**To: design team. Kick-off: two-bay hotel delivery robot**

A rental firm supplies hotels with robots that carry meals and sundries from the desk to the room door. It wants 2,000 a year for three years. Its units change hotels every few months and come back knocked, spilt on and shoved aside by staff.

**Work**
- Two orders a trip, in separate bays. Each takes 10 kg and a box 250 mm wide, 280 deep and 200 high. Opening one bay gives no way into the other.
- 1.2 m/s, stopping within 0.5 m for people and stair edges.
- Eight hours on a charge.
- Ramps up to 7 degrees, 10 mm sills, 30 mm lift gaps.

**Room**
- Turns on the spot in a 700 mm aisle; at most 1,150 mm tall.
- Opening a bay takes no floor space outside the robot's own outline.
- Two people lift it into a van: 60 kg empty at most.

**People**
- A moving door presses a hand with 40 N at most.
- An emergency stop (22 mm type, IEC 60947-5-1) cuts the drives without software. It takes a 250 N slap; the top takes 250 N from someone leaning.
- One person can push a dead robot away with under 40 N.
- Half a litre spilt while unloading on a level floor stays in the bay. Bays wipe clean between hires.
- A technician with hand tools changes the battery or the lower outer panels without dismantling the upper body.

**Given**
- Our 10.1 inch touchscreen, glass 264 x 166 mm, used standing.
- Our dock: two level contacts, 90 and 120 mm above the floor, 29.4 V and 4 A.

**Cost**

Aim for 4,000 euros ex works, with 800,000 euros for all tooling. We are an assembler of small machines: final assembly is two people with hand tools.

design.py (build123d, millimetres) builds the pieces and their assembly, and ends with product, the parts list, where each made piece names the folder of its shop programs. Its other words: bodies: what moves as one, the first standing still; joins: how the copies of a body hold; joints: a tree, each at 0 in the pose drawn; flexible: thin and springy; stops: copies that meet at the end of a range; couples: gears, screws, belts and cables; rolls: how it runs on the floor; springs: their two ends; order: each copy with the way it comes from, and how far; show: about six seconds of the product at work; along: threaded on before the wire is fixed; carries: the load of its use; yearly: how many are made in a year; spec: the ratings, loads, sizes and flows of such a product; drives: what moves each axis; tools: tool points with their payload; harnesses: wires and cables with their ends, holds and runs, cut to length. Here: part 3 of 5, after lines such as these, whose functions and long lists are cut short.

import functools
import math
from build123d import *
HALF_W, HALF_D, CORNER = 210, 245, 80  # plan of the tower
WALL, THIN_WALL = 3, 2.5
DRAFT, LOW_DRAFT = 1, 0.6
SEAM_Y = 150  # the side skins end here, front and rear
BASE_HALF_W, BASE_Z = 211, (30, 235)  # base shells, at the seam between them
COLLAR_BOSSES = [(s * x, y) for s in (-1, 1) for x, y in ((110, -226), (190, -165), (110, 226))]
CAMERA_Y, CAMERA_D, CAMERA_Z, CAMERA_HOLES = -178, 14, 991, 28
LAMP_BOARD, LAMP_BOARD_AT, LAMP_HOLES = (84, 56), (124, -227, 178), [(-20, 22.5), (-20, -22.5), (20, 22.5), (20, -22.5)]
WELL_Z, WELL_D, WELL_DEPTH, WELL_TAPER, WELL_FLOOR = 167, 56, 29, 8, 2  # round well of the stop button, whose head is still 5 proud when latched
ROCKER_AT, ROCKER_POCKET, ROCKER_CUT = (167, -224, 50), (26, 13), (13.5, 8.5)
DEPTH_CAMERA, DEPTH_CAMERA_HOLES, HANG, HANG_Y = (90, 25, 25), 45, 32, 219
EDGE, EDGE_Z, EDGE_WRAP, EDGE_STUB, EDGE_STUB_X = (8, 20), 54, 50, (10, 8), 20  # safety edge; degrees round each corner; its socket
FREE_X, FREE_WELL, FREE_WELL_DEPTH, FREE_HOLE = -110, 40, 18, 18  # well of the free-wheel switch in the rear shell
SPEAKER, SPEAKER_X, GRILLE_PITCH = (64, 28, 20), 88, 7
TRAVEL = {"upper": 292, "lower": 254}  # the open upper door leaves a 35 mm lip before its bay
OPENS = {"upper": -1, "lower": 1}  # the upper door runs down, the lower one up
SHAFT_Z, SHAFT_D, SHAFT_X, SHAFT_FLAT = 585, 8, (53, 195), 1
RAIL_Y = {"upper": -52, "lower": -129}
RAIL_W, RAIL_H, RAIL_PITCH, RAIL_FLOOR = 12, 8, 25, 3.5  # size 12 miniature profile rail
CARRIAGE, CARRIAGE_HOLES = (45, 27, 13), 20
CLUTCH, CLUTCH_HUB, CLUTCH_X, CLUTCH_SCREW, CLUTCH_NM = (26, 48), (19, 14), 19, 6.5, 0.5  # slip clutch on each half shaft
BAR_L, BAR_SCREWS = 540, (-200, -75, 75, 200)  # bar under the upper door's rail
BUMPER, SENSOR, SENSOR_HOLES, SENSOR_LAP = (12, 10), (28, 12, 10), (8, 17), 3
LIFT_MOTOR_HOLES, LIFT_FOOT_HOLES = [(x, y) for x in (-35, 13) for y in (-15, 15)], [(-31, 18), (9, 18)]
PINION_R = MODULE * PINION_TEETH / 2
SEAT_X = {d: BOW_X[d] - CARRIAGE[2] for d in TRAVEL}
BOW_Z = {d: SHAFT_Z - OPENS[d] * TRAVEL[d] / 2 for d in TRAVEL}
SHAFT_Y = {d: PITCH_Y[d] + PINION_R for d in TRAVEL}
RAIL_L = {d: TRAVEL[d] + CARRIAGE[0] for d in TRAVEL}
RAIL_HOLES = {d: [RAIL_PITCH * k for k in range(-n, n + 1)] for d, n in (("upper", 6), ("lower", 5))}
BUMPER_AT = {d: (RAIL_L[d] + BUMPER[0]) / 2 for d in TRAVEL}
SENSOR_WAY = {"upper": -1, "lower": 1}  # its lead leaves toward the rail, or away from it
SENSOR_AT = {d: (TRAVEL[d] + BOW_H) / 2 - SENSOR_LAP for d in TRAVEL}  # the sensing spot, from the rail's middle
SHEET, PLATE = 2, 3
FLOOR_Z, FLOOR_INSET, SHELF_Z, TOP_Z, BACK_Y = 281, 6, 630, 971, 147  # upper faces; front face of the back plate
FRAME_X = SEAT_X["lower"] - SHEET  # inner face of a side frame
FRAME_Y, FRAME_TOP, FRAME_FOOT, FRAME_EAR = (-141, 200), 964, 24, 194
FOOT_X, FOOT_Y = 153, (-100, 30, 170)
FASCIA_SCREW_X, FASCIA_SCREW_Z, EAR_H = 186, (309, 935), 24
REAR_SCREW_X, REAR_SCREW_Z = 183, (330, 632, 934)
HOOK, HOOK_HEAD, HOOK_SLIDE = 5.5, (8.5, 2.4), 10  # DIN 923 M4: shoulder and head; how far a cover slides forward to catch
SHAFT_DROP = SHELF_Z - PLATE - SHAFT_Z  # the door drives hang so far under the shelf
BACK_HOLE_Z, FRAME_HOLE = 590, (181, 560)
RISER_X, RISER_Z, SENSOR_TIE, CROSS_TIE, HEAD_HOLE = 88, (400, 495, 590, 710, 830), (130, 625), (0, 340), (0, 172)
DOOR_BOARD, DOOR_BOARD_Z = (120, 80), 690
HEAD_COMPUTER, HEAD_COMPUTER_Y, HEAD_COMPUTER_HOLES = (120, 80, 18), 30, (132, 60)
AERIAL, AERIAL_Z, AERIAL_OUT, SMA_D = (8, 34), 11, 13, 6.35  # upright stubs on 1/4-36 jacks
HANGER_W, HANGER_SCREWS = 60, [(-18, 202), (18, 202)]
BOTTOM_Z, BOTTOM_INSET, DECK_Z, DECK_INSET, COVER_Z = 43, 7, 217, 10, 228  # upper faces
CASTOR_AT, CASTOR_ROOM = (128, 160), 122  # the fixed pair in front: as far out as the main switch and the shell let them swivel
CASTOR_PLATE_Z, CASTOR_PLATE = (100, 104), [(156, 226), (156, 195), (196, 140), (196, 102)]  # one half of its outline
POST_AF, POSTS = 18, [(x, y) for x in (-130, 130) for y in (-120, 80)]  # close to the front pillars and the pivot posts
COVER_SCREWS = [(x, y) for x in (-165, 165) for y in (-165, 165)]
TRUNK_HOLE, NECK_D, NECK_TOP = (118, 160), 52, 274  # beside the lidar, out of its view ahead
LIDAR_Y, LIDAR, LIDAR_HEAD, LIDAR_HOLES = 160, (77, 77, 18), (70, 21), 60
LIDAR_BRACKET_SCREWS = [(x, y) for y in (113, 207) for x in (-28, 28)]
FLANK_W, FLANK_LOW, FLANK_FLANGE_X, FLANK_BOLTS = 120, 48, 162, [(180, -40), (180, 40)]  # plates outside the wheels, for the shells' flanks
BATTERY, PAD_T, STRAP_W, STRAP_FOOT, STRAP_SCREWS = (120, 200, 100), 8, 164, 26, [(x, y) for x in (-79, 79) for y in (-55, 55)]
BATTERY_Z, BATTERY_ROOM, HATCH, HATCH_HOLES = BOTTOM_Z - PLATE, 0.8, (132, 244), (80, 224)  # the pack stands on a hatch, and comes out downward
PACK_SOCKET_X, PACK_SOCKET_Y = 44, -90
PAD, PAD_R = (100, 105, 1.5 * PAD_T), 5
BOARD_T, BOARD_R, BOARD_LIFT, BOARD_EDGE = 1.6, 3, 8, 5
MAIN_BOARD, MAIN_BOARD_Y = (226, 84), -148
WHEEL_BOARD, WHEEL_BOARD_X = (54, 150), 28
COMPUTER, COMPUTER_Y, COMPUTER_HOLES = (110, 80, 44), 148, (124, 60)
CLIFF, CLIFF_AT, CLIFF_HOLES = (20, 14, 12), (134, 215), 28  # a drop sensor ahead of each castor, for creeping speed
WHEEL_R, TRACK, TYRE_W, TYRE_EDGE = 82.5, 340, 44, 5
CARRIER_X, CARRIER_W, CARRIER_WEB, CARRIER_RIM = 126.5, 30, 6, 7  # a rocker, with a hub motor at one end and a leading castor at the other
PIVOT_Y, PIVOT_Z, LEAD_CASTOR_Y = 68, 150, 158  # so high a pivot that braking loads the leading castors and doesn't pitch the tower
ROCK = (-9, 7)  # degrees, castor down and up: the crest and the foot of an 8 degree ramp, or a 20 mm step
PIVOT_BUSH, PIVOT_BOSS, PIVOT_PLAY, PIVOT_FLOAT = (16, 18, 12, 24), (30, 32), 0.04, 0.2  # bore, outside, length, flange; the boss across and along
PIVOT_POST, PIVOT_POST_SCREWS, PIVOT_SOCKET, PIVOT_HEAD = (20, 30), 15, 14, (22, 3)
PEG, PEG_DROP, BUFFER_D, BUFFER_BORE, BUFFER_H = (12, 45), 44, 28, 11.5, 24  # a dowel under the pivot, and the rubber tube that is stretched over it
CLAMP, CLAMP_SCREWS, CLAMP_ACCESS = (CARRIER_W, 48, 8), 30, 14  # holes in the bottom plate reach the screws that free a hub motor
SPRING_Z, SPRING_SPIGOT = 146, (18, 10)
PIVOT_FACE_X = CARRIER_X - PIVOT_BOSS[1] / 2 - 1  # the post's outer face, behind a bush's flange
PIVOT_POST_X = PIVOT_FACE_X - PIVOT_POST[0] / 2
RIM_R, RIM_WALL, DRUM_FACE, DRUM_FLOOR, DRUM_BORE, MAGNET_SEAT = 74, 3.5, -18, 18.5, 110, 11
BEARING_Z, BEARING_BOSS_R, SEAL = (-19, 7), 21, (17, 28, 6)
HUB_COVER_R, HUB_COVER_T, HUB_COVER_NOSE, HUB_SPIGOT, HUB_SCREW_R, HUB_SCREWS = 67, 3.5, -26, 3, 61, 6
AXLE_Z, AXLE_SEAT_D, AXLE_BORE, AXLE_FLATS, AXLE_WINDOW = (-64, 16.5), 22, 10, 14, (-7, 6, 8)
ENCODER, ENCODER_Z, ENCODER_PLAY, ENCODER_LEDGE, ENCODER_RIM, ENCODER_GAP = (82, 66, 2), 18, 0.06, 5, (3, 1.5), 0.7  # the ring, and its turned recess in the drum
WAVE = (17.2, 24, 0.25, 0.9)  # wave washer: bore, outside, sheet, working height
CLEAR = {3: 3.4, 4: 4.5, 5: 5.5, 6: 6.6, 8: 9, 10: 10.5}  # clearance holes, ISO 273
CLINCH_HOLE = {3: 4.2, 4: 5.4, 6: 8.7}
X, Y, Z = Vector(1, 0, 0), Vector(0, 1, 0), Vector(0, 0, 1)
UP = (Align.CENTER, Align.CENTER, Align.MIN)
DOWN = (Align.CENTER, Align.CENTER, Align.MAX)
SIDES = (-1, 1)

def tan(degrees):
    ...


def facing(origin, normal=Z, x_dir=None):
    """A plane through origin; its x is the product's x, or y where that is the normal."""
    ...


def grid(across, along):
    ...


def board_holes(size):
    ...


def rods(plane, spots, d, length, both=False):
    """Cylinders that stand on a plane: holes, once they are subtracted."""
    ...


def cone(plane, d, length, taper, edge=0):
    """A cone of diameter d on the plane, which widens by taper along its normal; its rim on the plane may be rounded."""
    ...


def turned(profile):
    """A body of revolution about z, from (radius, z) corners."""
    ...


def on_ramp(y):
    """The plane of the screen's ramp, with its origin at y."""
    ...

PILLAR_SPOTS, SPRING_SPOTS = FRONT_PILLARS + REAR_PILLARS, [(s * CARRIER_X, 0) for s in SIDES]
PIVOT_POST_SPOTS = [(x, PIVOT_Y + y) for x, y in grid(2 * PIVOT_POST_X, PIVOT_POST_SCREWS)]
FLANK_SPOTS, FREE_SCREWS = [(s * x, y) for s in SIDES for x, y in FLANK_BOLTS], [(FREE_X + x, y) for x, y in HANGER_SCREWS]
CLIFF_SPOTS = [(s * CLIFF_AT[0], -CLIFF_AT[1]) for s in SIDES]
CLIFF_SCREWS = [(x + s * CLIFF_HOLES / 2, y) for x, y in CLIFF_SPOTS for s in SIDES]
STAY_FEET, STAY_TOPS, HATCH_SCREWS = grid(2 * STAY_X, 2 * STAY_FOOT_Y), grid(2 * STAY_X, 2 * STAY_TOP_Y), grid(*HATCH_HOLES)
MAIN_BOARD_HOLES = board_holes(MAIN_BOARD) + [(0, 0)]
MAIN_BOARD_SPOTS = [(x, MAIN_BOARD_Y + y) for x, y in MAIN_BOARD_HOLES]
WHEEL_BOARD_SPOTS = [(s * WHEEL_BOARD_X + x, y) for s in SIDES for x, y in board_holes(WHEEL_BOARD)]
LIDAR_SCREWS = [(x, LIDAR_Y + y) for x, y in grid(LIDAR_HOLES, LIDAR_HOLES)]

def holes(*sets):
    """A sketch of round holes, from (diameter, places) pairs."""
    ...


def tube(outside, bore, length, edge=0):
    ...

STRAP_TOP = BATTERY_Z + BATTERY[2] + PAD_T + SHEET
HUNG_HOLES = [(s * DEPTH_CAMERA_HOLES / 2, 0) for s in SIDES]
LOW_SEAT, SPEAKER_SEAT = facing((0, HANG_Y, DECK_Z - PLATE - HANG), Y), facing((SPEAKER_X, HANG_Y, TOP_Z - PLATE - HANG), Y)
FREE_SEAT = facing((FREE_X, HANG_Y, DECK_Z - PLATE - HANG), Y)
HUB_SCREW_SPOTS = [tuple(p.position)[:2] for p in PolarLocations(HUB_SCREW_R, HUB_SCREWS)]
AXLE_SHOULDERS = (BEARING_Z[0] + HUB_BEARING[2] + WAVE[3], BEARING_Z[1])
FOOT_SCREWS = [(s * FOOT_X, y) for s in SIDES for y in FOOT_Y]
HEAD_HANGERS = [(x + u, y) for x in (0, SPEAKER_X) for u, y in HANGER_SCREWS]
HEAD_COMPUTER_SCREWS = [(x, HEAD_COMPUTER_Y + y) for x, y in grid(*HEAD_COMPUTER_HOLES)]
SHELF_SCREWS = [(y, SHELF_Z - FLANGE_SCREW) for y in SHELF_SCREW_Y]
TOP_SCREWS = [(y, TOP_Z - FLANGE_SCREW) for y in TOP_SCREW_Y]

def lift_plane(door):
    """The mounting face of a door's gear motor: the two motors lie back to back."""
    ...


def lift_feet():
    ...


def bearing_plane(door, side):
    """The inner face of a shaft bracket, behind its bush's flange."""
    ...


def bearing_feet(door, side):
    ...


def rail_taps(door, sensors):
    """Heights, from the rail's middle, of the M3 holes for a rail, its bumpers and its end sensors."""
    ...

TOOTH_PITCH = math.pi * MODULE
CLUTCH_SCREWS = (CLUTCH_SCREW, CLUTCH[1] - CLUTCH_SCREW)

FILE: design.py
def make_rail(door):
    with BuildPart() as rail:
        Box(RAIL_L[door], RAIL_W, RAIL_H, align=UP)
        with Locations(*[(0, s * RAIL_W / 2, RAIL_H - 2.5) for s in SIDES]):
            Box(RAIL_L[door], 2, 2, mode=Mode.SUBTRACT)
        with Locations(*[(u, 0, RAIL_H) for u in RAIL_HOLES[door]]):
            CounterBoreHole(1.75, 3, RAIL_H - RAIL_FLOOR)
    return rail.part


def make_carriage():
    with BuildPart() as carriage:
        with BuildSketch(Plane.YZ):
            with Locations((0, CARRIAGE[2] - 5)):
                Rectangle(CARRIAGE[1], 10)
            Rectangle(RAIL_W + 0.1, 2 * RAIL_H + 0.1, mode=Mode.SUBTRACT)
            with Locations(*[(s * RAIL_W / 2, RAIL_H - 2.5) for s in SIDES]):
                Rectangle(1.9, 1.9)
        extrude(amount=CARRIAGE[0] / 2, both=True)
        add(rods(Plane.XY.offset(CARRIAGE[2]), grid(CARRIAGE_HOLES, CARRIAGE_HOLES), 3, -4.2), mode=Mode.SUBTRACT)
    return carriage.part


def make_bumper():
    return turned([(1.7, 0), (BUMPER[0] / 2, 0), (BUMPER[0] / 2, BUMPER[1]), (3.1, BUMPER[1]), (3.1, RAIL_FLOOR), (1.7, RAIL_FLOOR)])


def make_end_sensor():
    """Its sensing spot is on top, over the origin; the lead leaves toward +x."""
    with BuildPart() as sensor:
        with Locations((SENSOR[0] / 2 - 5, 0, 0)):
            Box(*SENSOR, align=UP)
        with Locations(*[(u, 0, SENSOR[2]) for u in SENSOR_HOLES]):
            CounterBoreHole(1.7, 3.1, SENSOR[2] - RAIL_FLOOR)
    return sensor.part


ENCODER_L = 12


def make_worm_encoder():
    """The encoder cap at the motor's tail, where the lead of motor and encoder leaves."""
    with BuildPart() as cap:
        with BuildSketch(Plane.YZ.offset(WORM_END - WORM_BOX_L - WORM_MOTOR_L)):
            with Locations((0, -WORM_BOX_H / 2)):
                RectangleRounded(WORM_MOTOR, WORM_MOTOR, 7)
        extrude(amount=-ENCODER_L)
        add(make_worm_motor(), mode=Mode.SUBTRACT)
    return cap.part


# ================================================================ circuit boards
def bare_board(size, spots):
    with BuildPart() as board:
        with BuildSketch():
            RectangleRounded(*size, BOARD_R)
            add(holes((3.2, spots)), mode=Mode.SUBTRACT)
        extrude(amount=BOARD_T)
    return board.part


def make_main_board():
    return bare_board(MAIN_BOARD, MAIN_BOARD_HOLES)


def make_wheel_driver_board():
    return bare_board(WHEEL_BOARD, board_holes(WHEEL_BOARD))


def make_door_board():
    return bare_board(DOOR_BOARD, board_holes(DOOR_BOARD))


def make_lamp_board():
    return bare_board(LAMP_BOARD, LAMP_HOLES)


# ================================================================ bought units
def eared_box(size, ears, hole, ear_t=2):
    """A case that stands on a flange with screw holes."""
    with BuildPart() as case:
        with BuildSketch():
            RectangleRounded(*size[:2], 3)
        extrude(amount=size[2])
        with BuildSketch():
            RectangleRounded(2 * max(x for x, y in ears) + 2 * hole, size[1], 3)
            add(holes((hole, ears)), mode=Mode.SUBTRACT)
        extrude(amount=ear_t)
    return case.part


MOUTHS = {"XT60": (15.7, 8.4, 8), "RJ45": (11.9, 8.3, 13), "USB-C": (8.4, 2.6, 6.5), "Micro-Fit 2x2": (7, 7, 6), "Micro-Fit 2x1": (4, 7, 6),
          "JST PH 2": (5.9, 4.6, 4.5), "JST GH 4": (6.3, 4.3, 3), "JST GH 14": (18.8, 4.3, 3)}  # sockets: width, height, depth
NAVIGATION_SOCKETS = {"supply": ("Micro-Fit 2x2", X, -16), "network": ("RJ45", X, 12), "camera": ("USB-C", -X, 15), "lidar": ("JST GH 4", -X, -15)}  # kind, side, place along it
DISPLAY_SOCKETS = {"network": ("RJ45", Y, -42), "camera": ("USB-C", Y, -22), "speaker": ("JST PH 2", Y, 22), "supply": ("Micro-Fit 2x1", Y, 42),
                   "screen": ("JST GH 14", -Y, -25), "cap camera": ("JST GH 4", -Y, 25)}


def mouth(size, side, along):
    return facing((side.X * size[0] / 2 or along, side.Y * size[1] / 2 or along, 0.45 * size[2]), side)


def finned(size, ears, depth, sockets):
    with BuildPart() as case:
        add(eared_box(size, grid(*ears), CLEAR[4]))
        with Locations((0, 0, size[2])):
            with GridLocations(8, 0, 12, 1):
                Box(5, size[1], depth, align=DOWN, mode=Mode.SUBTRACT)
        for kind, side, along in sockets.values():
            with Locations(mouth(size, side, along)):
                Box(*MOUTHS[kind], align=DOWN, mode=Mode.SUBTRACT)
                if kind == "RJ45":
                    with Locations((0, MOUTHS[kind][1] / 2, 0)):  # the row of contact springs
                        Box(8, 3.6, MOUTHS[kind][2], align=DOWN)
    return case.part


def make_navigation_computer():
    return finned(COMPUTER, COMPUTER_HOLES, 8, NAVIGATION_SOCKETS)


AERIALS = [facing((s * HEAD_COMPUTER[0] / 2, 18, AERIAL_Z), X * s, Z) for s in SIDES] + [facing((0, HEAD_COMPUTER[1] / 2, AERIAL_Z), Y, Z)]  # its SMA jacks


def make_display_computer():
    with BuildPart() as computer:
        add(finned(HEAD_COMPUTER, HEAD_COMPUTER_HOLES, 2, DISPLAY_SOCKETS))
        add([rods(jack, [(0, 0)], SMA_D, 6) for jack in AERIALS])
    return computer.part


def make_aerial():
    """The nut lies along z, and the stub stands along x."""
    with BuildPart() as aerial:
        add(cone(facing((0, 0, AERIAL_OUT), X), *AERIAL, -DRAFT))
        fillet(aerial.edges().sort_by(Axis.X)[-1], 2)
        Cylinder(4.5, AERIAL_OUT + 5, align=UP)
        Cylinder(SMA_D / 2, 7, align=UP, mode=Mode.SUBTRACT)
    return aerial.part


def make_safety_edge():
    """A rubber contact strip as it lies round the rear shell, facing -y like that, with its socket through the wall."""
    corner = Vector(BASE_HALF_W - CORNER - (HALF_D - CORNER) * tan(LOW_DRAFT), CORNER - HALF_D)
    with BuildSketch(Plane.YZ.offset(corner.X)) as section:
        with Locations((-HALF_D - EDGE[0] / 2, EDGE_Z)):
            Rectangle(*EDGE)
        fillet(section.vertices().group_by(Axis.X)[0], 6)
    with BuildPart() as strip:
        extrude(section.sketch, amount=-corner.X)
        revolve(section.sketch, Axis(corner, Z), EDGE_WRAP)
        mirror(about=Plane.YZ)
        add(rods(facing((-EDGE_STUB_X, -HALF_D, EDGE_Z), Y), [(0, 0)], *EDGE_STUB))
    return strip.part


def make_cliff_sensor():
    with BuildPart() as sensor:
        add(eared_box(CLIFF, [(s * CLIFF_HOLES / 2, 0) for s in SIDES], CLEAR[3]))
        Cylinder(5, 2, align=DOWN)
    return sensor.part


def make_battery():
    with BuildPart() as pack:
        Box(*BATTERY, align=UP)
        fillet(pack.edges(), 4)
        for s, kind in zip(SIDES, ("XT60", "JST PH 2")):
            with Locations((s * PACK_SOCKET_X, PACK_SOCKET_Y, BATTERY[2])):
                Box(*MOUTHS[kind], align=DOWN, mode=Mode.SUBTRACT)
        with Locations((-PACK_SOCKET_X, PACK_SOCKET_Y, BATTERY[2])):  # the live side is the female one
            Box(13.5, 6.2, MOUTHS["XT60"][2], align=DOWN)
            with GridLocations(7.2, 0, 2, 1):
                Hole(3.5 / 2, MOUTHS["XT60"][2])
    return pack.part


def make_lidar():
    with BuildPart() as lidar:
        with BuildSketch():
            RectangleRounded(*LIDAR[:2], 12)
        extrude(amount=LIDAR[2])
        add(cone(Plane.XY.offset(LIDAR[2]), LIDAR_HEAD[0], LIDAR_HEAD[1], -6))
        fillet(lidar.edges().sort_by(Axis.Z)[-1], 3)
        add(rods(Plane.XY, grid(LIDAR_HOLES, LIDAR_HOLES), 3, 6), mode=Mode.SUBTRACT)
    return lidar.part


def hung_unit(size, radius, eyes):
    """A case that looks along +z, with two M3 holes in its back."""
    with BuildPart() as case:
        with BuildSketch():
            RectangleRounded(*size[:2], radius)
        extrude(amount=size[2])
        with BuildSketch(Plane.XY.offset(size[2])):
            add(holes(*eyes))
        extrude(amount=-1, mode=Mode.SUBTRACT)
        add(rods(Plane.XY, HUNG_HOLES, 3, 5), mode=Mode.SUBTRACT)
    return case.part


def make_depth_camera():
    return hung_unit(DEPTH_CAMERA, 8, [(9, [(-30, 0), (-8, 0), (20, 0), (33, 0)])])


def make_speaker():
    return hung_unit(SPEAKER, 4, [(23, [(-15, 0), (15, 0)])])


def make_cap_camera():
    """The board's upper face is z = 0; the window lies in the ramp."""
    with BuildPart() as camera:
        Cylinder(CAMERA_D / 2, 20, align=UP)
        split(bisect_by=facing((0, 0, on_ramp(CAMERA_Y).origin.Z - CAMERA_Z - 0.2), on_ramp(CAMERA_Y).z_dir), keep=Keep.BOTTOM)
        with BuildSketch():
            RectangleRounded(CAMERA_HOLES + 8, 24, 2)
            add(holes((3.2, [(s * CAMERA_HOLES / 2, 0) for s in SIDES])), mode=Mode.SUBTRACT)
        extrude(amount=-BOARD_T)
        with Locations((0, 9, -BOARD_T)):
            Box(10, 6, 4.4, align=DOWN)  # socket
    return camera.part


def make_main_switch():
    """Snap-in rocker; the panel's face is z = 0."""
    with BuildPart() as switch:
        Box(15, 10.5, 1.5, align=UP)
        Box(ROCKER_CUT[0] - 0.2, ROCKER_CUT[1] - 0.2, 10, align=DOWN)
        with BuildSketch(Plane.XZ):
            Polygon((-5.5, 1.5), (5.5, 1.5), (5.5, 4.5), (0, 2.6), (-5.5, 2.2), align=None)
            Polygon((-6, -7), (6, -7), (7.15, -WELL_FLOOR), (-7.15, -WELL_FLOOR), align=None)  # catches
        extrude(amount=3.5, both=True)
        with GridLocations(7, 0, 2, 1):
            Box(0.5, 3.7, 15, align=DOWN)  # solder tabs
    return switch.part


TOGGLE, TOGGLE_TABS, TOGGLE_TAB_L = (36, 32, 20), (9, 11), 7  # case; pitch of its four poles, and of the three tabs of each


def make_free_wheel_switch():
    """Toggle switch on a 12 mm bush; the panel's face is z = 0."""
    with BuildPart() as switch:
        with Locations((0, 0, -SHEET)):
            Box(*TOGGLE, align=DOWN)
            Cylinder(BUTTON_BARREL / 2, 10, align=UP)
            with GridLocations(*TOGGLE_TABS, 4, 3):
                Box(4.8, 0.8, TOGGLE[2] + TOGGLE_TAB_L, align=DOWN)
        add(cone(facing((0, 0, 5), Z.rotate(Axis.X, 9)), 4, 18, 3))
        fillet(switch.edges().sort_by(Axis.Z)[-1], 2)
    return switch.part


def make_grommet(size, panel):
    flange, hole, bore, lip = size[0] / 2, size[1] / 2, size[2] / 2, size[3]
    with BuildPart() as grommet:
        with BuildSketch(Plane.XZ) as section:
            Polygon((bore, -lip), (flange, -lip), (flange, 0), (hole, 0), (hole, panel), (flange, panel), (flange, panel + lip), (bore, panel + lip), align=None)
            fillet(section.vertices().group_by(Axis.X)[-1], 0.4 * lip)
            fillet(section.vertices().group_by(Axis.X)[0], 0.2 * lip)
        revolve(axis=Axis.Z)
    return grommet.part

# ================================================================ fasteners
BUTTON_HEADS = {3: (5.7, 1.65, 2), 4: (7.6, 2.2, 2.5), 5: (9.5, 2.75, 3), 6: (10.5, 3.3, 4), 8: (14, 4.4, 5)}  # ISO 7380: head, height, key
CAP_HEADS = {3: (5.5, 3, 2.5)}  # ISO 4762
SUNK_HEAD = 6.72  # ISO 10642 M3
PAN_HEADS = {2.9: (5.5, 2.4), 3.5: (6.6, 2.9)}
CLINCH_BODY = {3: (6.3, 1.5), 4: (7.9, 2), 6: (11, 4)}  # hardened self-clinching nuts: diameter, height
NUTS = {4: (7, 3.2), 10: (16, 8.4)}  # ISO 4032


def hexagon(across, z0, z1):
    with BuildPart() as part:
        with BuildSketch(Plane.XY.offset(z0)):
            RegularPolygon(across / 2, 6, major_radius=False)
        extrude(amount=z1 - z0)
    return part.part


def make_screw(d, length, cap=False):
    head, height, key = (CAP_HEADS if cap else BUTTON_HEADS)[d]
    crown = [(head / 2, 0.9 * height), (0.45 * head, height)] if cap else [(head / 2, 0.15 * height), (0.42 * head, 0.6 * height), (0.6 * key + 0.2, height)]
    with BuildPart() as screw:
        add(turned([(0, -length), (0.38 * d, -length), (d / 2, 0.12 * d - length), (d / 2, 0), (head / 2, 0), *crown, (0, height)]))
        add(hexagon(key, 0.4 * height, height), mode=Mode.SUBTRACT)
    return screw.part


def make_countersunk_screw():
    """ISO 10642 M3 x 8; the top of its head is z = 0."""
    with BuildPart() as screw:
        add(turned([(0, -8), (1.2, -8), (1.5, -7.7), (1.5, -1.86), (SUNK_HEAD / 2, 0), (0, 0)]))
        add(hexagon(2, -1.1, 0), mode=Mode.SUBTRACT)
    return screw.part


def make_dowel():
    with BuildPart() as dowel:
        Cylinder(PEG[0] / 2, PEG[1], align=UP)
        chamfer(dowel.edges().filter_by(GeomType.CIRCLE), PEG[0] / 10)
    return dowel.part


def make_tapping_screw(d, length):
    head, height = PAN_HEADS[d]
    with BuildPart() as screw:
        add(turned([(0, -length), (0.1 * d, -length), (d / 2, 0.8 * d - length), (d / 2, 0), (head / 2, 0), (head / 2, 0.55 * height), (0.33 * head, height), (0, height)]))
        with Locations((0, 0, height)):
            for turn in (0, 90):
                Box(0.55 * head, 0.7, height, rotation=(0, 0, turn), mode=Mode.SUBTRACT)
    return screw.part


def make_shoulder_screw(sheet):
    """DIN 923 M4. The shoulder seats on z = 0, and is 0.1 longer than the sheet that slides under the head."""
    under, (head, height) = sheet + 0.1, HOOK_HEAD
    with BuildPart() as screw:
        add(turned([(0, -6), (1.55, -6), (2, -5.5), (2, 0), (HOOK / 2, 0), (HOOK / 2, under), (head / 2 - 0.3, under), (head / 2, under + 0.3), (head / 2, under + height), (0, under + height)]))
        with Locations((0, 0, under + height)):
            Box(head, 1, height, mode=Mode.SUBTRACT)
    return screw.part


def make_set_screw():
    with BuildPart() as screw:
        add(turned([(0, -5), (1.55, -5), (2, -4.5), (2, 0), (0, 0)]))
        add(hexagon(2, -2, 0), mode=Mode.SUBTRACT)
    return screw.part


def make_nut(d):
    with BuildPart() as nut:
        add(hexagon(NUTS[d][0], 0, NUTS[d][1]))
        Hole(d / 2)
    return nut.part


def make_clinch_nut(d):
    shank, (body, height) = CLINCH_HOLE[d], CLINCH_BODY[d]
    return turned([(d / 2, -0.9), (shank / 2, -0.9), (shank / 2, 0), (body / 2, 0), (body / 2, height), (d / 2, height)])


def make_clinch_standoff(length):
    return tube(CLINCH_HOLE[3], 3, length)


def make_clinch_stud():
    return turned([(0, 0), (2, 0), (2, 15.5), (1.55, 16), (0, 16)])


def make_insert():
    return turned([(2, -8), (2.5, -8), (2.5, 0), (2, 0)])


def make_hex_standoff(length, stud=8):
    with BuildPart() as standoff:
        add(turned([(0, -stud), (1.6, -stud), (2, 0.4 - stud), (2, -1.05), (1.55, -1.05), (1.55, 0), (3.57, 0), (4.13, 0.56), (4.13, length - 0.56), (3.57, length), (0, length)]))
        with Locations(Rot(0, 0, 30)):
            add(hexagon(7, -stud, length), mode=Mode.INTERSECT)
        add(rods(Plane.XY.offset(length), [(0, 0)], 4, -8), mode=Mode.SUBTRACT)
    return standoff.part


# ================================================================ swivel castor 75
CASTOR_D = 75  # wheel diameter
CASTOR_W = 25  # tread width
CASTOR_H = CASTOR_PLATE_Z[0]  # height from the floor to the head's top
CASTOR_OFF = 20  # axle's distance from the swivel axis
CASTOR_HEAD = 44  # swivel head diameter
CASTOR_CUP = 5  # height of the head's fixed cup
CASTOR_T = 2.5  # sheet thickness of the fork
CASTOR_KING = 12  # diameter of the king pin
CASTOR_STEM = 10  # stem diameter
CASTOR_STEML = 15  # stem length above the head
CASTOR_PITCH = 1.5  # thread pitch
CASTOR_HUB = 29  # room between the fork's legs
CASTOR_AXLE = 8  # axle diameter
CASTOR_CENTRE = (CASTOR_OFF, 0, CASTOR_D / 2 - CASTOR_H)


def make_castor_mount():
    with BuildPart() as head:
        Cylinder(CASTOR_HEAD / 2, CASTOR_CUP, align=DOWN)
        fillet(head.edges().sort_by(Axis.Z)[-1], CASTOR_CUP / 2)
        Cylinder(CASTOR_KING / 2, CASTOR_CUP + CASTOR_T + 2.4, align=DOWN)
        with Locations((0, 0, -CASTOR_CUP - CASTOR_T - 0.4)):
            Cylinder(CASTOR_KING / 2 + 2.5, 2, align=DOWN)  # the king pin's riveted end, under the fork
        Cylinder(CASTOR_STEM / 2, CASTOR_STEML, align=UP)
        chamfer(head.edges().sort_by(Axis.Z)[-1], 1)
    return head.part


def make_castor_fork():
    top = -CASTOR_CUP - 0.2
    with BuildPart() as fork:
        with BuildSketch(Plane.XY.offset(top)):
            Circle(CASTOR_HEAD / 2)
            Rectangle(CASTOR_HEAD * 0.7, CASTOR_HUB + 2 * CASTOR_T)
        extrude(amount=-CASTOR_T)
        for s in SIDES:  # the legs trail back to the axle
            with BuildSketch(Plane.XZ.offset(s * (CASTOR_HUB + CASTOR_T) / 2)):
                with Locations((0, top - CASTOR_T / 2)):
                    Rectangle(CASTOR_HEAD * 0.7, CASTOR_T)
                with Locations(CASTOR_CENTRE[::2]):
                    Circle(CASTOR_AXLE * 1.3)
                make_hull()
            extrude(amount=CASTOR_T / 2, both=True)
        with Locations(Location(CASTOR_CENTRE, (90, 0, 0))):
            Cylinder(CASTOR_AXLE * 0.85, CASTOR_HUB + 2 * CASTOR_T + CASTOR_AXLE * 0.8)  # axle heads
            Cylinder(CASTOR_AXLE * 0.85, CASTOR_HUB, mode=Mode.SUBTRACT)
            Cylinder(CASTOR_AXLE / 2, CASTOR_HUB)
        Cylinder(CASTOR_KING / 2 + 0.1, 2 * (CASTOR_CUP + CASTOR_T + 0.2), mode=Mode.SUBTRACT)
    return fork.part


def make_castor_wheel():
    with BuildPart() as wheel:
        with Locations(Location(CASTOR_CENTRE, (90, 0, 0))):
            Cylinder(CASTOR_D / 2, CASTOR_W)
            fillet(wheel.edges().filter_by(GeomType.CIRCLE), CASTOR_W * 0.2)
            Cylinder(CASTOR_D * 0.37, CASTOR_W, mode=Mode.SUBTRACT)
            Cylinder(CASTOR_D * 0.37, CASTOR_W * 0.5)  # the wheel's web, set in from the tread
            Cylinder(CASTOR_AXLE * 1.6, CASTOR_HUB - 0.4)  # hub, with its ball bearings
            Cylinder(CASTOR_AXLE / 2 + 0.1, CASTOR_HUB, mode=Mode.SUBTRACT)
    return wheel.part


# ================================================================ emergency stop button
STOP_D = 22  # threaded body in the hole
STOP_COLLAR = 29.5  # collar diameter
STOP_COLLAR_H = 11  # collar height
STOP_HEAD = 30  # mushroom head diameter
STOP_HEAD_H = 19  # head height
STOP_RISE = 39  # head's top above the panel
STOP_TRAVEL = 5  # travel to the latch
STOP_PANEL = 2  # panel thickness that it is drawn for
STOP_MAX_PANEL = 5  # thickest panel
STOP_NUT = 29  # fixing ring diameter
STOP_NUT_H = 6  # fixing ring height
STOP_DEEP = 47  # depth behind the panel's front
STOP_BLOCK_W = 10  # width of one contact block
STOP_BLOCK_L = 38  # length of the contact blocks
STOP_BLOCKS = 2  # contact blocks side by side
STOP_SCREW = 5.5  # head of a terminal screw, turned from behind


def make_stop_body():
    with BuildPart() as body:
        Cylinder(STOP_COLLAR / 2, STOP_COLLAR_H, align=UP)
        fillet(body.edges().group_by(Axis.Z)[-1], 1.2)
        Cylinder(STOP_D / 2, STOP_MAX_PANEL + STOP_NUT_H + 2, rotation=(180, 0, 0), align=UP)
        with Locations((0, 0, STOP_COLLAR_H)):
            Cylinder(0.41 * STOP_D + 0.15, 2 * STOP_TRAVEL + 2, mode=Mode.SUBTRACT)  # the head's stem slides here
    return body.part


def make_stop_head():
    with BuildPart() as head:
        with Locations((0, 0, STOP_RISE - STOP_HEAD_H / 2)):
            Cylinder(STOP_HEAD / 2, STOP_HEAD_H)
        fillet(head.edges().group_by(Axis.Z)[-1], 0.5 * STOP_HEAD_H)
        fillet(head.edges().group_by(Axis.Z)[0], 1.5)
        with Locations((0, 0, STOP_COLLAR_H - 0.8)):
            Cylinder(0.41 * STOP_D, STOP_RISE - STOP_COLLAR_H - 2, align=UP)
        with BuildSketch(Plane.XY.offset(STOP_RISE)):  # arrows that show the way to turn
            for a in (0, 120, 240):
                SlotArc(CenterArc((0, 0), 0.19 * STOP_HEAD, a, 60), 0.035 * STOP_HEAD)
                with Locations(Location((0.19 * STOP_HEAD * math.cos(math.radians(a)), 0.19 * STOP_HEAD * math.sin(math.radians(a)), 0), (0, 0, a + 30))):
                    RegularPolygon(0.07 * STOP_HEAD, 3)
        extrude(amount=-0.7, mode=Mode.SUBTRACT)
    return head.part


def make_stop_nut():
    with BuildPart() as nut:
        with Locations((0, 0, -STOP_PANEL - STOP_NUT_H / 2)):
            Cylinder(STOP_NUT / 2, STOP_NUT_H)
            with PolarLocations(STOP_NUT / 2, 12):
                Cylinder(0.05 * STOP_NUT, STOP_NUT_H, mode=Mode.SUBTRACT)
            Cylinder(STOP_D / 2, STOP_NUT_H, mode=Mode.SUBTRACT)
    return nut.part


def make_stop_contacts():
    top = -STOP_MAX_PANEL - STOP_NUT_H - 2
    with BuildPart() as contacts:
        with Locations((0, 0, top - 3)):
            Box(STOP_COLLAR, STOP_COLLAR, 6)  # coupling on the body's end
        fillet(contacts.edges().filter_by(Axis.Z), 2)
        with Locations((0, 0, (top - 6 - STOP_DEEP) / 2)):
            with GridLocations(STOP_BLOCK_W, 0, STOP_BLOCKS, 1):
                Box(STOP_BLOCK_W - 0.3, STOP_BLOCK_L, STOP_DEEP + top - 6)
        with GridLocations(STOP_BLOCK_W, STOP_BLOCK_L, STOP_BLOCKS, 2):
            with Locations((0, 0, 8 - STOP_DEEP)):
                Box(4.5, 12, 4.5, mode=Mode.SUBTRACT)  # the wire goes in at the block's end
        with GridLocations(STOP_BLOCK_W, STOP_BLOCK_L - 10, STOP_BLOCKS, 2):
            with Locations((0, 0, -STOP_DEEP)):
                Cylinder(STOP_SCREW / 2 + 0.5, 6, mode=Mode.SUBTRACT)
            with Locations((0, 0, 2.2 - STOP_DEEP)):
                Cylinder(STOP_SCREW / 2, 2.4)  # terminal screw, sunk
            with Locations((0, 0, 1 - STOP_DEEP)):
                Box(STOP_SCREW, 1, 1.6, mode=Mode.SUBTRACT)
    return contacts.part


# ================================================================ push button 12 mm
BUTTON_BARREL = 12  # barrel thread, major diameter
BUTTON_HEAD = 14  # head diameter
BUTTON_HEAD_H = 1.5  # head height
BUTTON_CAP = 9  # button diameter
BUTTON_RAISE = 0.3  # how far the button stands above the head
BUTTON_TRAVEL = 1.5  # button travel
BUTTON_THREAD_L = 12  # threaded length behind the panel's front
BUTTON_DEPTH = 18  # depth behind the panel's front, without the tabs
BUTTON_TABS = [[-2.5, 0], [2.5, 0]]  # tabs' places, x and y
BUTTON_TAB_L = 5  # tab length
BUTTON_NUT = 14  # nut across flats
BUTTON_PANEL = 2  # panel thickness for which the nut is drawn


def make_button_body():
    with BuildPart() as body:
        with Locations((0, 0, BUTTON_HEAD_H / 2)):
            Cylinder(BUTTON_HEAD / 2, BUTTON_HEAD_H)
        chamfer(body.edges().sort_by(Axis.Z)[-1], 0.8)
        with Locations((0, 0, -BUTTON_THREAD_L / 2)):
            Cylinder(BUTTON_BARREL / 2, BUTTON_THREAD_L)
        with Locations((0, 0, -BUTTON_DEPTH / 2)):
            Cylinder(BUTTON_BARREL / 2 - 1, BUTTON_DEPTH)  # plastic switch block
        with Locations(*[(x, y, -BUTTON_DEPTH - BUTTON_TAB_L / 2) for x, y in BUTTON_TABS]):
            Box(0.5, 2.2, BUTTON_TAB_L)
        with Locations(*[Location((x, y, -BUTTON_DEPTH - BUTTON_TAB_L + 2), (0, 90, 0)) for x, y in BUTTON_TABS]):
            Cylinder(0.6, 1, mode=Mode.SUBTRACT)
        with Locations((0, 0, BUTTON_HEAD_H - 2.6 - BUTTON_TRAVEL)):
            Cylinder(BUTTON_CAP / 2 + 0.1, 9, align=UP, mode=Mode.SUBTRACT)
    return body.part


def make_button_cap():
    with BuildPart() as button:
        with Locations((0, 0, BUTTON_HEAD_H - 2.5)):
            Cylinder(BUTTON_CAP / 2, 2.5 + BUTTON_RAISE, align=UP)
        fillet(button.edges().sort_by(Axis.Z)[-1], 0.25)
    return button.part


def make_button_nut():
    with BuildPart() as nut:
        with BuildSketch(Plane.XY.offset(-BUTTON_PANEL)):
            RegularPolygon(BUTTON_NUT / 2, 6, major_radius=False)
            Circle(BUTTON_BARREL / 2 + 0.04, mode=Mode.SUBTRACT)
        extrude(amount=-3)
    return nut.part


# ================================================================ worm gear motor
WORM_BOX_L = 58  # gearbox length
WORM_BOX_W = 40  # gearbox width
WORM_BOX_H = 33  # gearbox height
WORM_END = 18  # from the shaft to the gearbox's far end
WORM_MOTOR = 31.5  # motor diameter
WORM_MOTOR_L = 52  # motor length
WORM_SHAFT = 8  # output shaft's diameter
WORM_OUT = 15  # shaft beyond the mounting face
WORM_FLAT = 7  # shaft across its flat
WORM_FLAT_L = 12  # length of the flat
WORM_BACK = 15  # shaft beyond the other side
WORM_BOSS = 13  # diameter of the bush round the shaft
WORM_BOSS_H = 1  # height of that bush
WORM_SCREW = 4  # fixing thread, metric coarse
WORM_DEEP = 6  # depth of the thread


def make_worm_gearbox():
    mid = WORM_END - WORM_BOX_L / 2
    with BuildPart() as gearbox:
        with Locations((mid, 0, -WORM_BOX_H / 2)):
            Box(WORM_BOX_L, WORM_BOX_W, WORM_BOX_H)
        fillet(gearbox.edges().filter_by(Axis.Z), 3)
        with BuildSketch(Plane.XY.offset(-2)):
            with Locations((mid, 0)):
                RectangleRounded(WORM_BOX_L, WORM_BOX_W, 3)
                RectangleRounded(WORM_BOX_L - 0.8, WORM_BOX_W - 0.8, 2.6, mode=Mode.SUBTRACT)
        extrude(amount=-0.4, mode=Mode.SUBTRACT)  # the joint under the cover plate
        with Locations((0, 0, WORM_BOSS_H / 2)):
            Cylinder(WORM_BOSS / 2, WORM_BOSS_H)
        with Locations((0, 0, -WORM_BOX_H / 2)):
            Cylinder(WORM_SHAFT / 2 + 0.05, 2 * WORM_BOX_H, mode=Mode.SUBTRACT)
        with Locations(*[(x, y, -WORM_DEEP / 2) for x, y in LIFT_MOTOR_HOLES]):
            Cylinder(WORM_SCREW / 2, WORM_DEEP, mode=Mode.SUBTRACT)
    return gearbox.part


def make_worm_motor():
    back = WORM_END - WORM_BOX_L - WORM_MOTOR_L
    with BuildPart() as motor:
        with Locations(Location((back + WORM_MOTOR_L / 2, 0, -WORM_BOX_H / 2), (0, 90, 0))):
            Cylinder(WORM_MOTOR / 2, WORM_MOTOR_L)
        fillet(motor.faces().sort_by(Axis.X)[0].edges(), 1.5)
        with Locations(Location((back - 1.2, 0, -WORM_BOX_H / 2), (0, 90, 0))):
            Cylinder(WORM_MOTOR * 0.2, 2.4)  # the rear bearing
    return motor.part


def make_worm_shaft():
    with BuildPart() as shaft:
        with Locations((0, 0, (WORM_OUT - WORM_BOX_H - WORM_BACK) / 2)):
            Cylinder(WORM_SHAFT / 2, WORM_OUT + WORM_BOX_H + WORM_BACK)
        chamfer(shaft.edges().filter_by(GeomType.CIRCLE), 0.4)
        with Locations((WORM_FLAT, 0, WORM_OUT - WORM_FLAT_L / 2)):
            Box(WORM_SHAFT, WORM_SHAFT, WORM_FLAT_L, mode=Mode.SUBTRACT)
        with Locations((WORM_FLAT, 0, WORM_FLAT_L / 2 - WORM_BOX_H - WORM_BACK)):
            Box(WORM_SHAFT, WORM_SHAFT, WORM_FLAT_L, mode=Mode.SUBTRACT)
    return shaft.part


# ================================================================ where each copy lies, in the order of assembly
PLACES, BODIES, JOINS, JOINTS, ORDER = {}, {"chassis": []}, [], [], []
HOME, ABOUT = Location(), Rot(0, 0, 180)
HAND = {-1: "left", 1: "right"}


def put(steps, piece, places, way=None, travel=30, body=None):
    """Places copies of a piece as one step of the assembly, and gives their names."""
    known = PLACES.setdefault(piece, [])
    places = [p.location if isinstance(p, Plane) else p for p in (places if isinstance(places, list) else [places])]
    names = [f"{piece}-{len(known) + k + 1}" for k in range(len(places))]
    known.extend(places)
    if body:
        BODIES.setdefault(body, []).extend(names)
    steps.append({"put": list(names), **({"from": list(way), "travel": travel} if way is not None else {})})
    return names


def unit(steps, parts, place, way=None, travel=30):
    """The parts of one bought unit, as (piece, body) pairs, in one step."""
    own = []
    names = [put(own, piece, place, way, travel, body)[0] for piece, body in parts]
    steps.append({**own[0], "put": list(names)})
    return names


def fasten(steps, piece, points, way, body=None):
    """Screws, nuts or inserts at the points, with their heads toward way. Threads in metal get medium threadlocker"""
    return put(steps, piece, [facing(p, way) for p in points], way, 20, body)


def fit(steps, name, group, way, travel):
    """Fits a sub-assembly that was built aside."""
    steps += [{"group": name, "steps": group}, {"put": ["@" + name], "from": list(way), "travel": travel}]


def join(names, other, how):
    JOINS.extend([name, other, how] for name in names)


def clinch(steps, d, points, way, sheet):
    """Clinch nuts with their bodies toward way. In steel they go in before the coat"""
    join(fasten(steps, f"Clinch nut M{d}", points, way), sheet, "press")


def hinge(name, on, at, axis, **more):
    JOINTS.append({"name": name, "type": "hinge", "on": on, "moves": name, "at": list(at), "axis": list(axis), **more})


def slide(name, at, axis, travel):
    JOINTS.append({"name": name, "type": "slide", "on": "chassis", "moves": name, "at": list(at), "axis": list(axis), "range": [0, travel]})


def level(spots, z):
    return [(x, y, z) for x, y in spots]


def hub_motor(side):
    """Each bearing is pressed into its housing by the outer ring. Drum and cover then slide on to the axle, in a jig that guides them against the magnets' pull."""
    steps, rotor, lid, carrier, wheel = [], [], [], HAND[side] + " carrier", HAND[side] + " wheel"
    out, bearing = X * side, [("Bearing inner ring", carrier), ("Bearing outer ring", wheel)]
    hub = facing((side * TRACK / 2, 0, WHEEL_R), out, Y * side)
    axle, = put(steps, "Hub axle", hub, body=carrier)
    join(put(steps, "Lead seal", hub.offset(AXLE_Z[0]), -out, 15, carrier), axle, "press")
    join(unit(steps, [("Stator", carrier), ("Winding", carrier), ("Hall board", carrier)], hub, out, 40)[:1], axle, "press")
    put(steps, "Wave washer", hub.offset(AXLE_SHOULDERS[0] - WAVE[3]), -out, 65, carrier)
    drum, = put(rotor, "Hub drum", hub, body=wheel)
    join(put(rotor, "Tyre", hub, out, 50, wheel), drum, "overmould")  # vulcanised on to the rim in its mould
    join(unit(rotor, bearing, hub.offset(BEARING_Z[1]), -out, 50)[1:], drum, "press")
    join(put(rotor, "Encoder ring", hub.offset(ENCODER_Z - ENCODER[2]), -out, 50, wheel) + put(rotor, "Magnet rotor", hub, -out, 50, wheel), drum, "glue")
    fit(steps, HAND[side] + " drum", rotor, out, 50)
    cover, = put(lid, "Hub cover", hub, body=wheel)
    join(unit(lid, bearing, hub.offset(BEARING_Z[0]), out, 20)[1:], cover, "press")
    join(put(lid, "Lip seal", hub.offset(HUB_COVER_NOSE), -out, 15, wheel), cover, "press")  # the seal's rim and lip are drawn as fitted
    fit(steps, HAND[side] + " hub cover", lid, -out, 65)
    fasten(steps, "Screw M4x12", [hub.from_local_coords((*spot, DRUM_FACE - HUB_COVER_T)) for spot in HUB_SCREW_SPOTS], -out, wheel)
    return steps


def castor(steps, name, at, on=None):
    seat = facing(at, Z, -Y)
    unit(steps, [("Castor stem", on), ("Castor fork", name), ("Castor wheel", name + " wheel")], seat, -Z)
    hinge(name, on or "chassis", seat.origin, Z)
    hinge(name + " wheel", name, seat.from_local_coords(CASTOR_CENTRE), X)


def end_plate(end):
    """The castor plate in front (end -1) or the computer plate behind, with two drop sensors."""
    steps, (low, top), (x, y) = [], CASTOR_PLATE_Z, CASTOR_AT
    plate, = put(steps, "Castor plate" if end < 0 else "Computer plate", Pos(0, 0, low) * (HOME if end < 0 else ABOUT))
    if end < 0:
        join(put(steps, "Clinch standoff M3x12", [Pos(p) for p in level(MAIN_BOARD_SPOTS, low)], -Z), plate, "press")
        for side in SIDES:
            castor(steps, f"front {HAND[side]} castor", (side * x, -y, low))
            fasten(steps, "Nut M10", [(side * x, -y, top)], Z)
    put(steps, "Cliff sensor", [Pos(u, -end * v, top) for u, v in CLIFF_SPOTS], Z)
    fasten(steps, "Screw M3x6", [(u, -end * v, top + 2) for u, v in CLIFF_SCREWS], Z)
    return steps


def suspension(side):
    """A pivot post with its carrier, hub motor and leading castor is built on the bench, and stood on the bottom plate."""
    steps, rocker, body, x, out = [], [], HAND[side] + " carrier", side * CARRIER_X, X * side
    back, peg_z = side * (PIVOT_FACE_X - PIVOT_POST[0]), PIVOT_Z - PEG_DROP
    hinge(body, "chassis", (x, PIVOT_Y, PIVOT_Z), X, range=list(ROCK))  # it rocks only where the floor rises or falls away
    hinge(HAND[side] + " wheel", body, (side * TRACK / 2, 0, WHEEL_R), X)
    upright, = put(steps, "Pivot post", Pos(side * PIVOT_POST_X, PIVOT_Y, 0) * (HOME if side > 0 else ABOUT))
    peg, = put(steps, "Dowel 12x45", facing((back, PIVOT_Y, peg_z), out), out)
    join([peg], upright, "press")  # m6 in H7, with retaining compound
    join(put(steps, "Bump stop", facing((side * PIVOT_FACE_X, PIVOT_Y, peg_z), out), out), peg, "press")
    block, = put(rocker, "Wheel carrier", Pos(x, 0, 0), body=body)
    for s in SIDES:
        join(fasten(rocker, "Pivot bush", [(x + s * PIVOT_BOSS[1] / 2, PIVOT_Y, PIVOT_Z)], X * s, body), block, "press")  # sold oversize for an H7 bore
    castor(rocker, f"rear {HAND[side]} castor", (x, LEAD_CASTOR_Y, CASTOR_H), body)
    fit(steps, HAND[side] + " rocker", rocker, out, 60)
    put(steps, "Pivot pin", facing((side * (PIVOT_FACE_X - PIVOT_SOCKET), PIVOT_Y, PIVOT_Z), out), out, 60)
    fasten(steps, "Screw M8x16", [(back, PIVOT_Y, PIVOT_Z)], -out)
    fit(steps, HAND[side] + " hub motor", hub_motor(side), -Z, 40)
    under = WHEEL_R - AXLE_FLATS / 2 - CLAMP[2]
    put(steps, "Axle clamp", Pos(x, 0, under), -Z, 20, body)
    fasten(steps, "Screw M6x20", [(x, s * CLAMP_SCREWS / 2, under) for s in SIDES], -Z, body)
    fit(ORDER, HAND[side] + " drive", steps, Z, 220)
    fasten(ORDER, "Screw M6x16", level([spot for spot in PIVOT_POST_SPOTS if spot[0] * side > 0], BOTTOM_Z - PLATE), -Z)
    put(ORDER, "Suspension spring", Pos(x, 0, SPRING_Z), Z, 50)


def seat_unit(steps, piece, seat):
    """A depth camera or the speaker, screwed to its hanger from behind."""
    put(steps, piece, seat, seat.z_dir)
    fasten(steps, "Screw M3x6", [seat.from_local_coords((*spot, -SHEET)) for spot in HUNG_HOLES], -seat.z_dir)


def hang(name, hanger, place, piece, seat):
    """Hangs a unit under the top plate."""
    group = []
    put(group, hanger, place)
    seat_unit(group, piece, seat)
    fit(ORDER, name, group, Y, 60)
    put(ORDER, "Screw M4x8", [facing((seat.origin.X + u, y, TOP_Z - PLATE - SHEET), -Z) for u, y in HANGER_SCREWS])
    ORDER[-1]["path"] = [[0, 0, -80], [0, 100, 0]]


def chassis():
    low, plate_top, under = BOTTOM_Z - PLATE, CASTOR_PLATE_Z[1], DECK_Z - PLATE
    put(ORDER, "Bottom plate", Pos(0, 0, low))
    clinch(ORDER, 4, level(STAY_FEET + HATCH_SCREWS, BOTTOM_Z), Z, "Bottom plate-1")
    put(ORDER, "Pillar spacer", [Pos(p) for p in level(PILLAR_SPOTS, BOTTOM_Z)], Z)
    fasten(ORDER, "Screw M6x16", level(PILLAR_SPOTS, low), -Z)
    fit(ORDER, "front castors", end_plate(-1), Z, 125)
    fit(ORDER, "computer plate", end_plate(1), Z, 125)
    put(ORDER, "Pillar", [Pos(p) for p in level(PILLAR_SPOTS, plate_top)], Z)
    strap = []
    put(strap, "Battery strap", HOME)
    join(put(strap, "Clinch standoff M3x10", [Pos(p) for p in level(WHEEL_BOARD_SPOTS, STRAP_TOP - SHEET)], -Z), "Battery strap-1", "press")
    join(put(strap, "Battery pad", Pos(0, 0, STRAP_TOP - SHEET - PAD[2]), -Z), "Battery strap-1", "glue")
    fit(ORDER, "strap", strap, Z, 180)
    fasten(ORDER, "Screw M3x6", level(STRAP_SCREWS, BOTTOM_Z + SHEET), Z)
    for side in SIDES:
        suspension(side)
    put(ORDER, "Battery", Pos(0, 0, BATTERY_Z), -Z, 120)
    put(ORDER, "Battery hatch", Pos(0, 0, BATTERY_Z - PLATE), -Z)
    fasten(ORDER, "Screw M4x10", level(HATCH_SCREWS, BATTERY_Z - PLATE), -Z)
    put(ORDER, "Wheel driver board", [Pos(s * WHEEL_BOARD_X, 0, STRAP_TOP + BOARD_LIFT) for s in SIDES], Z, 70)
    put(ORDER, "Main board", Pos(0, MAIN_BOARD_Y, plate_top + BOARD_LIFT), Z, 140)
    fasten(ORDER, "Screw M3x6", level(WHEEL_BOARD_SPOTS, STRAP_TOP + BOARD_LIFT + BOARD_T) + level(MAIN_BOARD_SPOTS, plate_top + BOARD_LIFT + BOARD_T), Z)
    put(ORDER, "Navigation computer", Pos(0, COMPUTER_Y, plate_top), Z, 150)
    fasten(ORDER, "Screw M4x6", [(x, COMPUTER_Y + y, plate_top + 2) for x, y in grid(*COMPUTER_HOLES)], Z)
    deck, eyes = [], []
    put(deck, "Deck", Pos(0, 0, under))
    clinch(deck, 4, level(LIDAR_BRACKET_SCREWS + FREE_SCREWS, DECK_Z), Z, "Deck-1")
    fasten(deck, "Shoulder screw M4x3", level(STAY_TOPS, DECK_Z), Z)
    put(deck, "Slit post", [Pos(p) for p in level(POSTS, DECK_Z)], Z)
    fasten(deck, "Screw M8x16", level(POSTS, under), -Z)
    fasten(deck, "Spring spigot", level(SPRING_SPOTS, under), -Z)
    fasten(deck, "Screw M5x12", level(SPRING_SPOTS, DECK_Z), Z)
    join(put(deck, "Plate grommet", Pos(*TRUNK_HOLE, under), Z), "Deck-1", "snap")
    put(eyes, "Lidar bracket", HOME)
    put(eyes, "Lidar", Pos(0, LIDAR_Y, under), Z)
    fasten(eyes, "Screw M3x6", level(LIDAR_SCREWS, under - SHEET), -Z)
    seat_unit(eyes, "Depth camera", LOW_SEAT)
    fit(deck, "lidar", eyes, -Z, 50)
    fasten(deck, "Screw M4x8", level(LIDAR_BRACKET_SCREWS, under - SHEET), -Z)
    put(deck, "Hanger", Pos(FREE_X, 0, under), -Z)
    fasten(deck, "Screw M4x8", level(FREE_SCREWS, under - SHEET), -Z)
    put(deck, "Free-wheel switch", FREE_SEAT, -Y, 35)  # its lever tilts
    put(deck, "Free-wheel switch nut", facing(FREE_SEAT.origin - Y * BUTTON_PANEL, -Y), Y)
    for turn, side in zip((ABOUT, HOME), SIDES):
        flank = []
        plate, = put(flank, "Flank plate", turn)
        clinch(flank, 6, [(side * x, y, under - PLATE) for x, y in FLANK_BOLTS], -Z, plate)
        fit(deck, HAND[side] + " flank", flank, -Z, 30)
    fasten(deck, "Screw M6x12", level(FLANK_SPOTS, DECK_Z), Z)
    fit(ORDER, "deck", deck, Z, 180)  # with the wheels hanging, the springs hold it 5 mm up, and its screws draw it down
    fasten(ORDER, "Screw M6x16", level(PILLAR_SPOTS + PIVOT_POST_SPOTS, DECK_Z), Z)
    put(ORDER, "Base cover", HOME, Z, 80)
    fasten(ORDER, "Screw M3x6", level(COVER_SCREWS, DECK_Z + THIN_WALL), Z)


def rail_set(steps, door, side):
    """A door's rail with its carriage and two bumpers, and on the right its two end sensors."""
    out = X * side
    seat = facing((side * SEAT_X[door], RAIL_Y[door], SHAFT_Z), out, Z)
    both = []
    names = put(both, door.capitalize() + " rail", seat, out) + put(both, door.capitalize() + " carriage", Pos(0, 0, BOW_Z[door] - SHAFT_Z) * seat.location, body=door + " door")
    steps.append({**both[0], "put": names})
    put(steps, "Door bumper", [Pos(0, 0, s * BUMPER_AT[door]) * seat.location for s in SIDES], out)
    if side > 0:
        put(steps, "End sensor", [facing(seat.origin + Z * s * SENSOR_AT[door], out, Z * s * SENSOR_WAY[door]) for s in SIDES], out)
    for covered in (False, True):  # the carriage is pushed along for the screw under it
        taps = [u for u in rail_taps(door, side > 0) if (abs(SHAFT_Z + u - BOW_Z[door]) < CARRIAGE[0] / 2) == covered]
        fasten(steps, "Cap screw M3x8" if door == "lower" else "Cap screw M3x10", [seat.from_local_coords((u, 0, RAIL_FLOOR)) for u in taps], out)
    steps[-1]["aside"] = {names[1]: [0, 0, OPENS[door] * CARRIAGE[0]]}


def flange_nuts(steps, plate, screws, t=SHEET):
    for side in SIDES:
        clinch(steps, 4, [(side * (FRAME_X - t), y, z) for y, z in screws], -X * side, plate)


def flange_screws(screws):
    for side in SIDES:
        fasten(ORDER, "Screw M4x8", [(side * (FRAME_X + SHEET), y, z) for y, z in screws], X * side)


def shaft_line(door):
    """Turns a door's drive shaft so that its pinions' teeth lie in the racks' gaps."""
    off = TRAVEL[door] / 2 % TOOTH_PITCH - TOOTH_PITCH / 2
    centre = Pos(0, SHAFT_Y[door], SHAFT_Z)
    return centre * Rot(OPENS[door] * math.degrees(off / PINION_R), 0, 0) * centre.inverse()


def on_shaft(door, x, way):
    return shaft_line(door) * facing((x, SHAFT_Y[door], SHAFT_Z), X * way, Y * way).location


def set_screws(steps, door, xs):
    """Set screws that bear square on a shaft's flat."""
    places = [shaft_line(door) * facing((x, SHAFT_Y[door], SHAFT_Z - SHAFT_D / 2 + SHAFT_FLAT - 5), -Z).location for x in xs]
    put(steps, "Set screw M4x5", places, places[0].z_axis.direction, 15, door + " pinions")


def inner_bearing(steps, door, side):
    """A half shaft's second bearing: the Oldham disc beside it passes torque only."""
    bearing, face = [], bearing_plane(door, side)
    bracket, = put(bearing, "Shaft bracket", face)
    clinch(bearing, 4, level(bearing_feet(door, side), SHELF_Z - PLATE - SHEET), -Z, bracket)
    join(fasten(bearing, "Shaft bush", [face.origin], -face.z_dir), bracket, "press")  # sold oversize for an H7 bore
    fit(steps, f"{door} {HAND[side]} bearing", bearing, -Z, 40)
    fasten(steps, "Screw M4x8", level(bearing_feet(door, side), SHELF_Z), Z)

def tower_frame():
    floor = []
    put(floor, "Tower floor", Pos(0, 0, FLOOR_Z - PLATE))
    clinch(floor, 6, level(FOOT_SCREWS, FLOOR_Z - PLATE), -Z, "Tower floor-1")
    put(floor, "Collar", HOME, Z, 50)
    fasten(floor, "Tapping screw 2.9x9.5", level(COLLAR_BOSSES, FLOOR_Z - PLATE), -Z)
    join(put(floor, "Plate grommet", Pos(*TRUNK_HOLE, FLOOR_Z - PLATE), Z), "Tower floor-1", "snap")
    fit(ORDER, "tower floor", floor, Z, 50)
    fasten(ORDER, "Screw M8x16", level(POSTS, FLOOR_Z), Z)
    for side in SIDES:
        wall, out = [], X * side
        frame, = put(wall, HAND[side].capitalize() + " frame", HOME)
        clinch(wall, 3, [(side * FRAME_X, RAIL_Y["lower"], SHAFT_Z + z) for z in rail_taps("lower", side > 0)], -out, frame)
        clinch(wall, 4, [(side * FASCIA_SCREW_X, WALL + SHEET - SEAM_Y, z) for z in FASCIA_SCREW_Z], Y, frame)
        clinch(wall, 4, [(side * REAR_SCREW_X, FRAME_Y[1] - SHEET, z) for z in REAR_SCREW_Z], -Y, frame)
        join(fasten(wall, "Shaft bush", [(side * SEAT_X["lower"], y, SHAFT_Z) for y in SHAFT_Y.values()], out), frame, "press")  # sold oversize for an H7 bore
        put(wall, "Rail bar", facing((side * SEAT_X["lower"], RAIL_Y["upper"], SHAFT_Z), out, Z), out)
        fasten(wall, "Screw M4x12", [(side * FRAME_X, RAIL_Y["upper"], SHAFT_Z + z) for z in BAR_SCREWS], -out)
        if side > 0:
            join(put(wall, "Frame grommet", facing((FRAME_X, *FRAME_HOLE), X), X, 40), frame, "snap")
        for door in TRAVEL:
            rail_set(wall, door, side)
        fit(ORDER, HAND[side] + " wall", wall, Z, 40)
        fasten(ORDER, "Screw M6x12", [(side * FOOT_X, y, FLOOR_Z + SHEET) for y in FOOT_Y], Z)
    shelf = []
    put(shelf, "Shelf", HOME)
    flange_nuts(shelf, "Shelf-1", SHELF_SCREWS, PLATE)
    for door in TRAVEL:
        drive, face, shaft = [], lift_plane(door), door + " pinions"
        bracket, = put(drive, "Motor bracket", face)
        clinch(drive, 4, [face.from_local_coords((u, SHAFT_DROP - SHEET, w)) for u, w in LIFT_FOOT_HOLES], -Z, bracket)
        unit(drive, [("Door gearbox", None), ("Door motor", None), ("Door encoder", None)], face, -face.z_dir)
        drive[-1]["put"] += put([], "Door motor shaft", shaft_line(door) * face.location * Rot(0, 0, -90), body=shaft)
        fasten(drive, "Screw M4x6", [face.from_local_coords((*spot, SHEET)) for spot in LIFT_MOTOR_HOLES], face.z_dir)
        for side in SIDES:
            unit(drive, [("Slip clutch", shaft), ("Slip clutch hub", shaft)], on_shaft(door, side * CLUTCH_X, side), X * side)
        set_screws(drive, door, [s * (CLUTCH_X + CLUTCH_SCREWS[0]) for s in SIDES])
        fit(shelf, door + " door motor", drive, -Z, 40)
    fasten(shelf, "Screw M4x8", level(lift_feet(), SHELF_Z), Z)
    for door in TRAVEL:
        for side in SIDES:
            inner_bearing(shelf, door, side)
    fit(ORDER, "shelf", shelf, Y, 350)
    flange_screws(SHELF_SCREWS)
    head = []
    put(head, "Top plate", HOME)
    flange_nuts(head, "Top plate-1", TOP_SCREWS, PLATE)
    clinch(head, 4, level(HEAD_HANGERS, TOP_Z), Z, "Top plate-1")
    clinch(head, 4, level(HEAD_COMPUTER_SCREWS, TOP_Z - PLATE), -Z, "Top plate-1")
    join(put(head, "Plate grommet", Pos(*HEAD_HOLE, TOP_Z - PLATE), Z), "Top plate-1", "snap")
    put(head, "Display computer", Pos(0, HEAD_COMPUTER_Y, TOP_Z), Z)
    fasten(head, "Screw M4x8", level(HEAD_COMPUTER_SCREWS, TOP_Z + 2), Z)
    for jack in AERIALS:
        put(head, "Aerial", Pos(0, HEAD_COMPUTER_Y, TOP_Z) * jack.location, jack.z_dir, 20)
    fit(ORDER, "head", head, Z, 40)
    flange_screws(TOP_SCREWS)
    put(ORDER, "Fascia", HOME, -Y, 120)
    fasten(ORDER, "Screw M4x8", [(s * FASCIA_SCREW_X, -SEAM_Y, z) for s in SIDES for z in FASCIA_SCREW_Z], -Y)
